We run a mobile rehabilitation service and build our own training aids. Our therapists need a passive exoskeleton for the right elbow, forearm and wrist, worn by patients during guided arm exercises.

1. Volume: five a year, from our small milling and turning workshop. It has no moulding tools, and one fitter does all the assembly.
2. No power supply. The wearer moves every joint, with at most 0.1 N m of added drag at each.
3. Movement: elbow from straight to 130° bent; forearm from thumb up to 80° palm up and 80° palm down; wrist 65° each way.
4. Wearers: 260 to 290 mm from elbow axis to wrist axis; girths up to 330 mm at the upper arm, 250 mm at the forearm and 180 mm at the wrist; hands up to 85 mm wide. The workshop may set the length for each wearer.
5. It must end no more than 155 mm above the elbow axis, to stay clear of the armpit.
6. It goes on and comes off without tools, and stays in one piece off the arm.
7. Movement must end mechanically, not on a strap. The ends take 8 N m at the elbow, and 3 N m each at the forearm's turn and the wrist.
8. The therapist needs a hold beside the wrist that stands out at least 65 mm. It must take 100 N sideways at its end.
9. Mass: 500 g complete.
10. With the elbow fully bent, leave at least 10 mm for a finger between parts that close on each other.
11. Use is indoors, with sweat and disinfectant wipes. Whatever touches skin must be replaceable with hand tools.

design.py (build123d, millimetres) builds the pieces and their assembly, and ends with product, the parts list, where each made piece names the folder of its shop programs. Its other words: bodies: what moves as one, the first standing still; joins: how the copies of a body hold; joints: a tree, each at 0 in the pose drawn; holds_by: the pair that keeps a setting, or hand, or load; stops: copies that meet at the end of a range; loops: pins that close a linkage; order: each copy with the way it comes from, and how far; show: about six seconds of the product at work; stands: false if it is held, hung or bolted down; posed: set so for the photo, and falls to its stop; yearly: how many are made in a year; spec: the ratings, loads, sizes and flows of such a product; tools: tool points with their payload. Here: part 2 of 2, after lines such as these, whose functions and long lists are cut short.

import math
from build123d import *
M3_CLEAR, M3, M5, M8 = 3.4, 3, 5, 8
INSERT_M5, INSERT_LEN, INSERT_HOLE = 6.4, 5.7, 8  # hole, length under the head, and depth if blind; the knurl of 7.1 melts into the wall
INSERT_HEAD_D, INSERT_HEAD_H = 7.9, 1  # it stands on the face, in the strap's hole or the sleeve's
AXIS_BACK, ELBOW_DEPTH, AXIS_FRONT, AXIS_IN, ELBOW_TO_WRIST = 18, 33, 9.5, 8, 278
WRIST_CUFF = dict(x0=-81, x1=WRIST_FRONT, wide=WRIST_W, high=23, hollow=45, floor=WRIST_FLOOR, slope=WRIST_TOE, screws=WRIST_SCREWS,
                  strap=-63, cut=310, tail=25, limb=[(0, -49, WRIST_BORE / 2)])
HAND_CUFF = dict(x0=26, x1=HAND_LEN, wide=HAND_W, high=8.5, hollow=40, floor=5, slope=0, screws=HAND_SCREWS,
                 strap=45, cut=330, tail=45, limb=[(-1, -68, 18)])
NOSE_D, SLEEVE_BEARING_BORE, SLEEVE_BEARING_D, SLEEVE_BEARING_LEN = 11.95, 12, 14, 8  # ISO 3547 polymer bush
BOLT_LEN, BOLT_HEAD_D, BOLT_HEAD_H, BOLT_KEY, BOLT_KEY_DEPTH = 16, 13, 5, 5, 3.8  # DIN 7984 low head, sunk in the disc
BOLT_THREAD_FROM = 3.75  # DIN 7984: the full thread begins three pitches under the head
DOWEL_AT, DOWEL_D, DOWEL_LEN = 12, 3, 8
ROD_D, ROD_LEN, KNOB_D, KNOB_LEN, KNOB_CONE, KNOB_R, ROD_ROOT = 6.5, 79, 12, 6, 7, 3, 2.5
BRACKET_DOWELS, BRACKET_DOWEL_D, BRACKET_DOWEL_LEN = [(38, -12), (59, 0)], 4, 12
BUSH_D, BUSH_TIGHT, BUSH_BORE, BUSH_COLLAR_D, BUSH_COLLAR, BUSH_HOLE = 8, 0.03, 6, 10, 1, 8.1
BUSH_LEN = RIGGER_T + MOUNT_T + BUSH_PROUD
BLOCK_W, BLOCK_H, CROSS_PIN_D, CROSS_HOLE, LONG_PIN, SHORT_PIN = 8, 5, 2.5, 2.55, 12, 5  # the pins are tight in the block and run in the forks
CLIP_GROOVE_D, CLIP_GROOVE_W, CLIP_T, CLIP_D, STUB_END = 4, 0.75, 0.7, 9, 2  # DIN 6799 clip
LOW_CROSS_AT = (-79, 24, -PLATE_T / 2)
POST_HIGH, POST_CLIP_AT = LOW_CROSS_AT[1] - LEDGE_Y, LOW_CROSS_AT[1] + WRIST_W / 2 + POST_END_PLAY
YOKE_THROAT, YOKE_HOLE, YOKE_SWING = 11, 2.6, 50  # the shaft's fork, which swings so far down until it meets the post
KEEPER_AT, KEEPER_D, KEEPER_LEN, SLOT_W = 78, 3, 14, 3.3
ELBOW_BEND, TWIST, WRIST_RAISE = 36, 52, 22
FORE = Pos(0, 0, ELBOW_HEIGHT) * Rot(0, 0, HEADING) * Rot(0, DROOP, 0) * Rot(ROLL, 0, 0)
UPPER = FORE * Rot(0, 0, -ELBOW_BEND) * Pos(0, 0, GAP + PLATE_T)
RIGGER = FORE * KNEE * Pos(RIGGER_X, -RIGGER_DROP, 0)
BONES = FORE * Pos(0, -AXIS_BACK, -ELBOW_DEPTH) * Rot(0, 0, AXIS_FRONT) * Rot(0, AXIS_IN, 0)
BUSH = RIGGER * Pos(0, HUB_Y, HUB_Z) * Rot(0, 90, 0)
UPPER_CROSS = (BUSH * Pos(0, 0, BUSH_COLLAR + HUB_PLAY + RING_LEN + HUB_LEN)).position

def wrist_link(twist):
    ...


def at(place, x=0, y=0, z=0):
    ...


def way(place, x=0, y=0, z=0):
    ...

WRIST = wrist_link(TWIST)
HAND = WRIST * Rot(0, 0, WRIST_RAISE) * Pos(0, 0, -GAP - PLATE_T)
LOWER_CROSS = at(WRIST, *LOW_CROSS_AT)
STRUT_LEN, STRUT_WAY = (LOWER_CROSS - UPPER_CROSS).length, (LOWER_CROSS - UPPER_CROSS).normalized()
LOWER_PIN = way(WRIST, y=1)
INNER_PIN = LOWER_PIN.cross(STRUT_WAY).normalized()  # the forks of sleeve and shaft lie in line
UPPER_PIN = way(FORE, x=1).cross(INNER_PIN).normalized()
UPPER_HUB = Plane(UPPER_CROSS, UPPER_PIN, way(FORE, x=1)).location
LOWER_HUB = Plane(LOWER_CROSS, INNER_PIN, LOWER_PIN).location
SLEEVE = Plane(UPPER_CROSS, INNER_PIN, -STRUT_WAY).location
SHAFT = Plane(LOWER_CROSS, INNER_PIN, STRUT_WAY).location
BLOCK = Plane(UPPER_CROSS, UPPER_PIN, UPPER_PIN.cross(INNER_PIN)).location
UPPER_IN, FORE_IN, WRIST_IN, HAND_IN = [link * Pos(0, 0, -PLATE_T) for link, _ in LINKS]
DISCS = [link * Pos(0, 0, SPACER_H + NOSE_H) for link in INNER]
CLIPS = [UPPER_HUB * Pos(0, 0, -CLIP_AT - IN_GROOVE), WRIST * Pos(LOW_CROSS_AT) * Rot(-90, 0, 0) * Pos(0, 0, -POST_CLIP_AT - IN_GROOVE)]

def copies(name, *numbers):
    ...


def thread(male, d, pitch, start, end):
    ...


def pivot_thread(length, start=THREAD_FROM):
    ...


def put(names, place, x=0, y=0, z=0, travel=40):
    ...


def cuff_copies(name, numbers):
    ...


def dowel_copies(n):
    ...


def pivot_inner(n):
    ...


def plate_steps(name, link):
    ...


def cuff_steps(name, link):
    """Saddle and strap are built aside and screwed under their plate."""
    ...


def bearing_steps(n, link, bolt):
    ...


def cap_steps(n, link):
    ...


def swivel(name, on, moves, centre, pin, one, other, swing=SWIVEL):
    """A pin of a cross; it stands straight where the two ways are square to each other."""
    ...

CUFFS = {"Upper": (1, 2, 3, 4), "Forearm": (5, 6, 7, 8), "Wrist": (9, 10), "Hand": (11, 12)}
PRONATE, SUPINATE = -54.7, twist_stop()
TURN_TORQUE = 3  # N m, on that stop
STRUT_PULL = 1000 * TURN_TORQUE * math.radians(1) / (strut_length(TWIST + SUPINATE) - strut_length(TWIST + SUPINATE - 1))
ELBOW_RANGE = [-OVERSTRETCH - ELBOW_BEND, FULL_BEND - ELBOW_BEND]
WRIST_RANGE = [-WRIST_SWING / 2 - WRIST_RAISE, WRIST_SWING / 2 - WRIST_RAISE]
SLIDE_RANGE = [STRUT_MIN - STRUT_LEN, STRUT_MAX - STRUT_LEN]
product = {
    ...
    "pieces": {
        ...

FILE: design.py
        "Elbow bolt": {"bought": f"DIN 7984 M8x{BOLT_LEN} low-head socket screw, class 8.8", "material": "bolt steel 23MnB4", "finish": "zinc steel", "threads": pivot_thread(BOLT_LEN, BOLT_THREAD_FROM)},
        "Insert": {"bought": f"headed heat-set insert M5 x {INSERT_LEN + INSERT_HEAD_H}, head {INSERT_HEAD_D}, knurl 7.1, for a hole of {INSERT_M5}", "material": "brass C360", "finish": "brass",
                   "threads": [thread(False, M5, 0.8, (0, 0, INSERT_HEAD_H), (0, 0, -INSERT_LEN))]},
        "Pivot bush": {"bought": f"polymer plain bush {SLEEVE_BEARING_BORE} x {SLEEVE_BEARING_D} x {SLEEVE_BEARING_LEN}, ISO 3547", "material": "acetal (POM)", "finish": "dark grey plastic"},
        "Spacer dowel": {"bought": f"ISO2338 {DOWEL_D}x{DOWEL_LEN}"},
        "Foot dowel": {"bought": f"ISO2338 {DOWEL_D}x{DOWEL_LEN}"},
        "Bracket dowel": {"bought": f"ISO2338 {BRACKET_DOWEL_D}x{BRACKET_DOWEL_LEN}"},
        "Retaining pin": {"bought": f"ISO2338 {KEEPER_D}x{KEEPER_LEN}"},
        "Long pin": {"bought": f"ISO2338 {CROSS_PIN_D}x{LONG_PIN}"},
        "Short pin": {"bought": f"ISO2338 {CROSS_PIN_D}x{SHORT_PIN}"},
        "Hub clip": {"bought": f"DIN6799 {CLIP_GROOVE_D}"},
    },
    "bodies": {
        "upper arm": cuff_copies("Upper", CUFFS["Upper"]) + ["Pivot bush-1"],
        "forearm": cuff_copies("Forearm", CUFFS["Forearm"]) + pivot_inner(1) + ["Elbow bolt-1", "Bracket-1", "Flange pad-1", "Outrigger-1", "Strut mount-1", "Hub bush-1"]
        + copies("Insert", 13, 14, 15, 16) + copies("Short sleeve", 1, 2, 3, 4)
        + [copy for name in ("Bracket screw", "Bracket dowel", "Foot screw", "Foot dowel", "Mount screw") for copy in copies(name, 1, 2)],
        "wrist link": cuff_copies("Wrist", CUFFS["Wrist"]) + ["Pivot bush-2"],
        "hand": cuff_copies("Hand", CUFFS["Hand"]) + pivot_inner(2) + ["Wrist rod-1"],
        "hub": ["Upper hub-1", "Hub ring-1", "Hub ring-2", "Hub clip-1"],
        "upper cross": ["Cross block-1", "Long pin-1", "Short pin-1", "Short pin-2"],
        "sleeve": ["Strut sleeve-1", "Retaining pin-1"],
        "shaft": ["Strut shaft-1"],
        "lower cross": ["Lower hub-1", "Long pin-2", "Hub clip-2"],
    },
    "joins": [
        *[[f"Insert-{n}", f"{name} saddle-1", "press"] for name, numbers in CUFFS.items() for n in numbers],
        *[[copy, "Forearm plate-1", "press"] for copy in copies("Insert", 13, 14)],
        *[[copy, "Bracket-1", "press"] for copy in copies("Insert", 15, 16)],
        *[[f"Screw sleeve-{n}", f"{name} plate-1", "press"] for name, numbers in CUFFS.items() for n in numbers],
        *[[copy, "Bracket-1", "press"] for copy in copies("Short sleeve", 1, 2)],
        *[[copy, "Outrigger-1", "press"] for copy in copies("Short sleeve", 3, 4)],
        *[[f"{name} pad-1", f"{name} saddle-1", "glue"] for name in CUFFS],
        ["Pivot pad-1", "Forearm plate-1", "glue"],
        ["Pivot pad-2", "Hand plate-1", "glue"],
        ["Flange pad-1", "Bracket-1", "glue"],
        ["Pivot bush-1", "Upper plate-1", "press"],
        ["Pivot bush-2", "Wrist plate-1", "press"],
        *[[copy, f"Spacer-{n}", "press"] for n in (1, 2) for copy in dowel_copies(n)],
        *[[copy, "Cross block-1", "press"] for copy in ("Short pin-1", "Short pin-2", "Long pin-1")],
        ["Long pin-2", "Lower hub-1", "press"],
        ["Hub bush-1", "Strut mount-1", "press"],
        ["Retaining pin-1", "Strut sleeve-1", "press"],
        ["Hub clip-1", "Upper hub-1", "snap"],
        ["Hub clip-2", "Lower hub-1", "snap"],
    ],
    # No motors, cables or boards: the wearer moves and holds every axis.
    "joints": [
        {"name": "elbow", "type": "hinge", "on": "upper arm", "moves": "forearm", "at": at(UPPER), "axis": way(UPPER, z=1), "range": ELBOW_RANGE, "holds_by": "hand", "posed": True},
        {"name": "forearm turn", "type": "hinge", "on": "forearm", "moves": "wrist link", "at": at(BONES, ELBOW_TO_WRIST + WRIST_CUFF["strap"]), "axis": way(BONES, x=1), "range": [PRONATE, SUPINATE],
         "holds_by": "hand", "posed": True},
        {"name": "wrist", "type": "hinge", "on": "wrist link", "moves": "hand", "at": at(WRIST), "axis": way(WRIST, z=1), "range": WRIST_RANGE, "holds_by": "hand", "posed": True},
        {"name": "lower swivel", "type": "hinge", "on": "wrist link", "moves": "lower cross", "at": at(LOWER_HUB, z=-(POST_HIGH + POST_CLIP_AT) / 2), "axis": LOWER_PIN},
        swivel("shaft swivel", "lower cross", "shaft", LOWER_CROSS, INNER_PIN, STRUT_WAY, LOWER_PIN, YOKE_SWING),
        {"name": "strut slide", "type": "slide", "on": "shaft", "moves": "sleeve", "at": at(SLEEVE, z=-KEEPER_AT), "axis": -STRUT_WAY, "range": SLIDE_RANGE},
        swivel("sleeve swivel", "sleeve", "upper cross", UPPER_CROSS, INNER_PIN, -STRUT_WAY, UPPER_PIN),
        swivel("upper swivel", "upper cross", "hub", UPPER_CROSS, UPPER_PIN, INNER_PIN, way(FORE, x=-1)),
    ],
    "loops": [{"between": ["hub", "forearm"], "at": at(BUSH, z=z), "axis": way(BUSH, z=1)} for z in (0, BUSH_COLLAR - BUSH_LEN)],
    "stops": [
        *[{"joint": "elbow", "at": end, "between": ["Upper plate-1", "Stop pin-1"]} for end in ELBOW_RANGE],
        *[{"joint": "wrist", "at": end, "between": ["Wrist plate-1", "Stop pin-2"]} for end in WRIST_RANGE],
        *[{"joint": "strut slide", "at": end, "between": ["Retaining pin-1", "Strut shaft-1"]} for end in SLIDE_RANGE],
        {"joint": "forearm turn", "at": PRONATE, "between": ["Saddle screw-7", "Strut sleeve-1"]},
        {"joint": "forearm turn", "at": SUPINATE, "between": ["Retaining pin-1", "Strut shaft-1"]},
    ],
    "order": [
        *plate_steps("Upper", UPPER),
        *bearing_steps(1, UPPER, "Elbow bolt-1"),
        *cuff_steps("Upper", UPPER),
        {"group": "forearm link", "steps": [
            *plate_steps("Forearm", FORE),
            put(copies("Insert", 13, 14), FORE, z=1),
            *cuff_steps("Forearm", FORE),
            {"group": "outrigger", "steps": [
                {"put": ["Outrigger-1"]}, put(copies("Short sleeve", 3, 4), RIGGER, z=1), put(["Strut mount-1"], BUSH, z=-1), put(["Hub bush-1"], BUSH, z=1),
                put(copies("Mount screw", 1, 2), BUSH, z=1), put(copies("Foot dowel", 1, 2), RIGGER, z=-1),
                {"group": "bracket", "steps": [
                    {"put": ["Bracket-1"]}, put(copies("Short sleeve", 1, 2), FORE, z=1), put(copies("Insert", 15, 16), RIGGER, z=1), put(["Flange pad-1"], RIGGER, z=-1, travel=10)]},
                put(["@bracket"], RIGGER, z=-1), put(copies("Foot screw", 1, 2), RIGGER, z=1)]},
            put(copies("Bracket dowel", 1, 2), FORE, z=1), put(["@outrigger"], FORE, z=1), put(copies("Bracket screw", 1, 2), FORE, z=1)]},
        put(["@forearm link"], FORE, z=-1, travel=100),
        *cap_steps(1, FORE),
        {"group": "wrist and strut", "steps": [
            *plate_steps("Wrist", WRIST),
            *bearing_steps(2, WRIST, "Wrist rod-1"),
            {"group": "hand piece", "steps": [*plate_steps("Hand", HAND), *cuff_steps("Hand", HAND)]},
            put(["@hand piece"], HAND, z=-1),
            *cap_steps(2, HAND),
            *cuff_steps("Wrist", WRIST),
            {"group": "strut", "steps": [
                {"put": ["Strut sleeve-1"]}, put(["Cross block-1"], SLEEVE, z=1), put(["Short pin-1"], BLOCK, y=1), put(["Short pin-2"], BLOCK, y=-1),
                put(["Upper hub-1"], UPPER_HUB, z=-1), put(["Long pin-1"], BLOCK, x=1), put(["Hub ring-1"], UPPER_HUB, z=-1, travel=50),
                put(["Strut shaft-1"], SHAFT, z=1, travel=80), put(["Retaining pin-1"], SLEEVE, x=1),
                put(["Lower hub-1"], LOWER_HUB, z=-1), put(["Long pin-2"], LOWER_HUB, x=1)]},
            put(["@strut"], WRIST, y=1), put(["Hub clip-2"], CLIPS[1], x=-1, travel=15)]},
        put(["@wrist and strut"], BUSH, z=1, travel=60),
        put(["Hub ring-2"], BUSH, z=-1, travel=20),
        put(["Hub clip-1"], CLIPS[0], x=-1, travel=15),
    ],
    "show": [
        {"move": {"elbow": elbow, "forearm turn": turn, "wrist": wrist}, "seconds": seconds}
        for elbow, turn, wrist, seconds in ((85, 0, 0, 1.2), (45, 118, 0, 1.4), (45, -42, 0, 1.4), (25, 0, -85, 1), (10, 0, 45, 1), (0, 0, 0, 0.5))
    ],
    "stands": False,  # it is worn
    "tools": [{"on": "Hand saddle-1", "at": at(HAND_IN, HAND_CUFF["strap"], 0, -HAND_CUFF["high"]), "payload_kg": 0}],  # it follows the hand and lifts nothing
    "spec": {
        "grams": 500,
        "loads": [
            {"joint": "elbow", "newton_metres": 8}, {"joint": "forearm turn", "newton_metres": TURN_TORQUE}, {"joint": "wrist", "newton_metres": 3},  # the wearer leans on a stop
            {"on": "Wrist rod-1", "newtons": 100, "way": way(WRIST, y=-1), "at": at(DISCS[1], z=ROD_LEN)},  # a hand or a knock on the knob
            {"on": "Outrigger-1", "newtons": round(STRUT_PULL), "way": (at(wrist_link(TWIST + SUPINATE), *LOW_CROSS_AT) - UPPER_CROSS).normalized(), "at": at(BUSH)},
        ],
    },
}
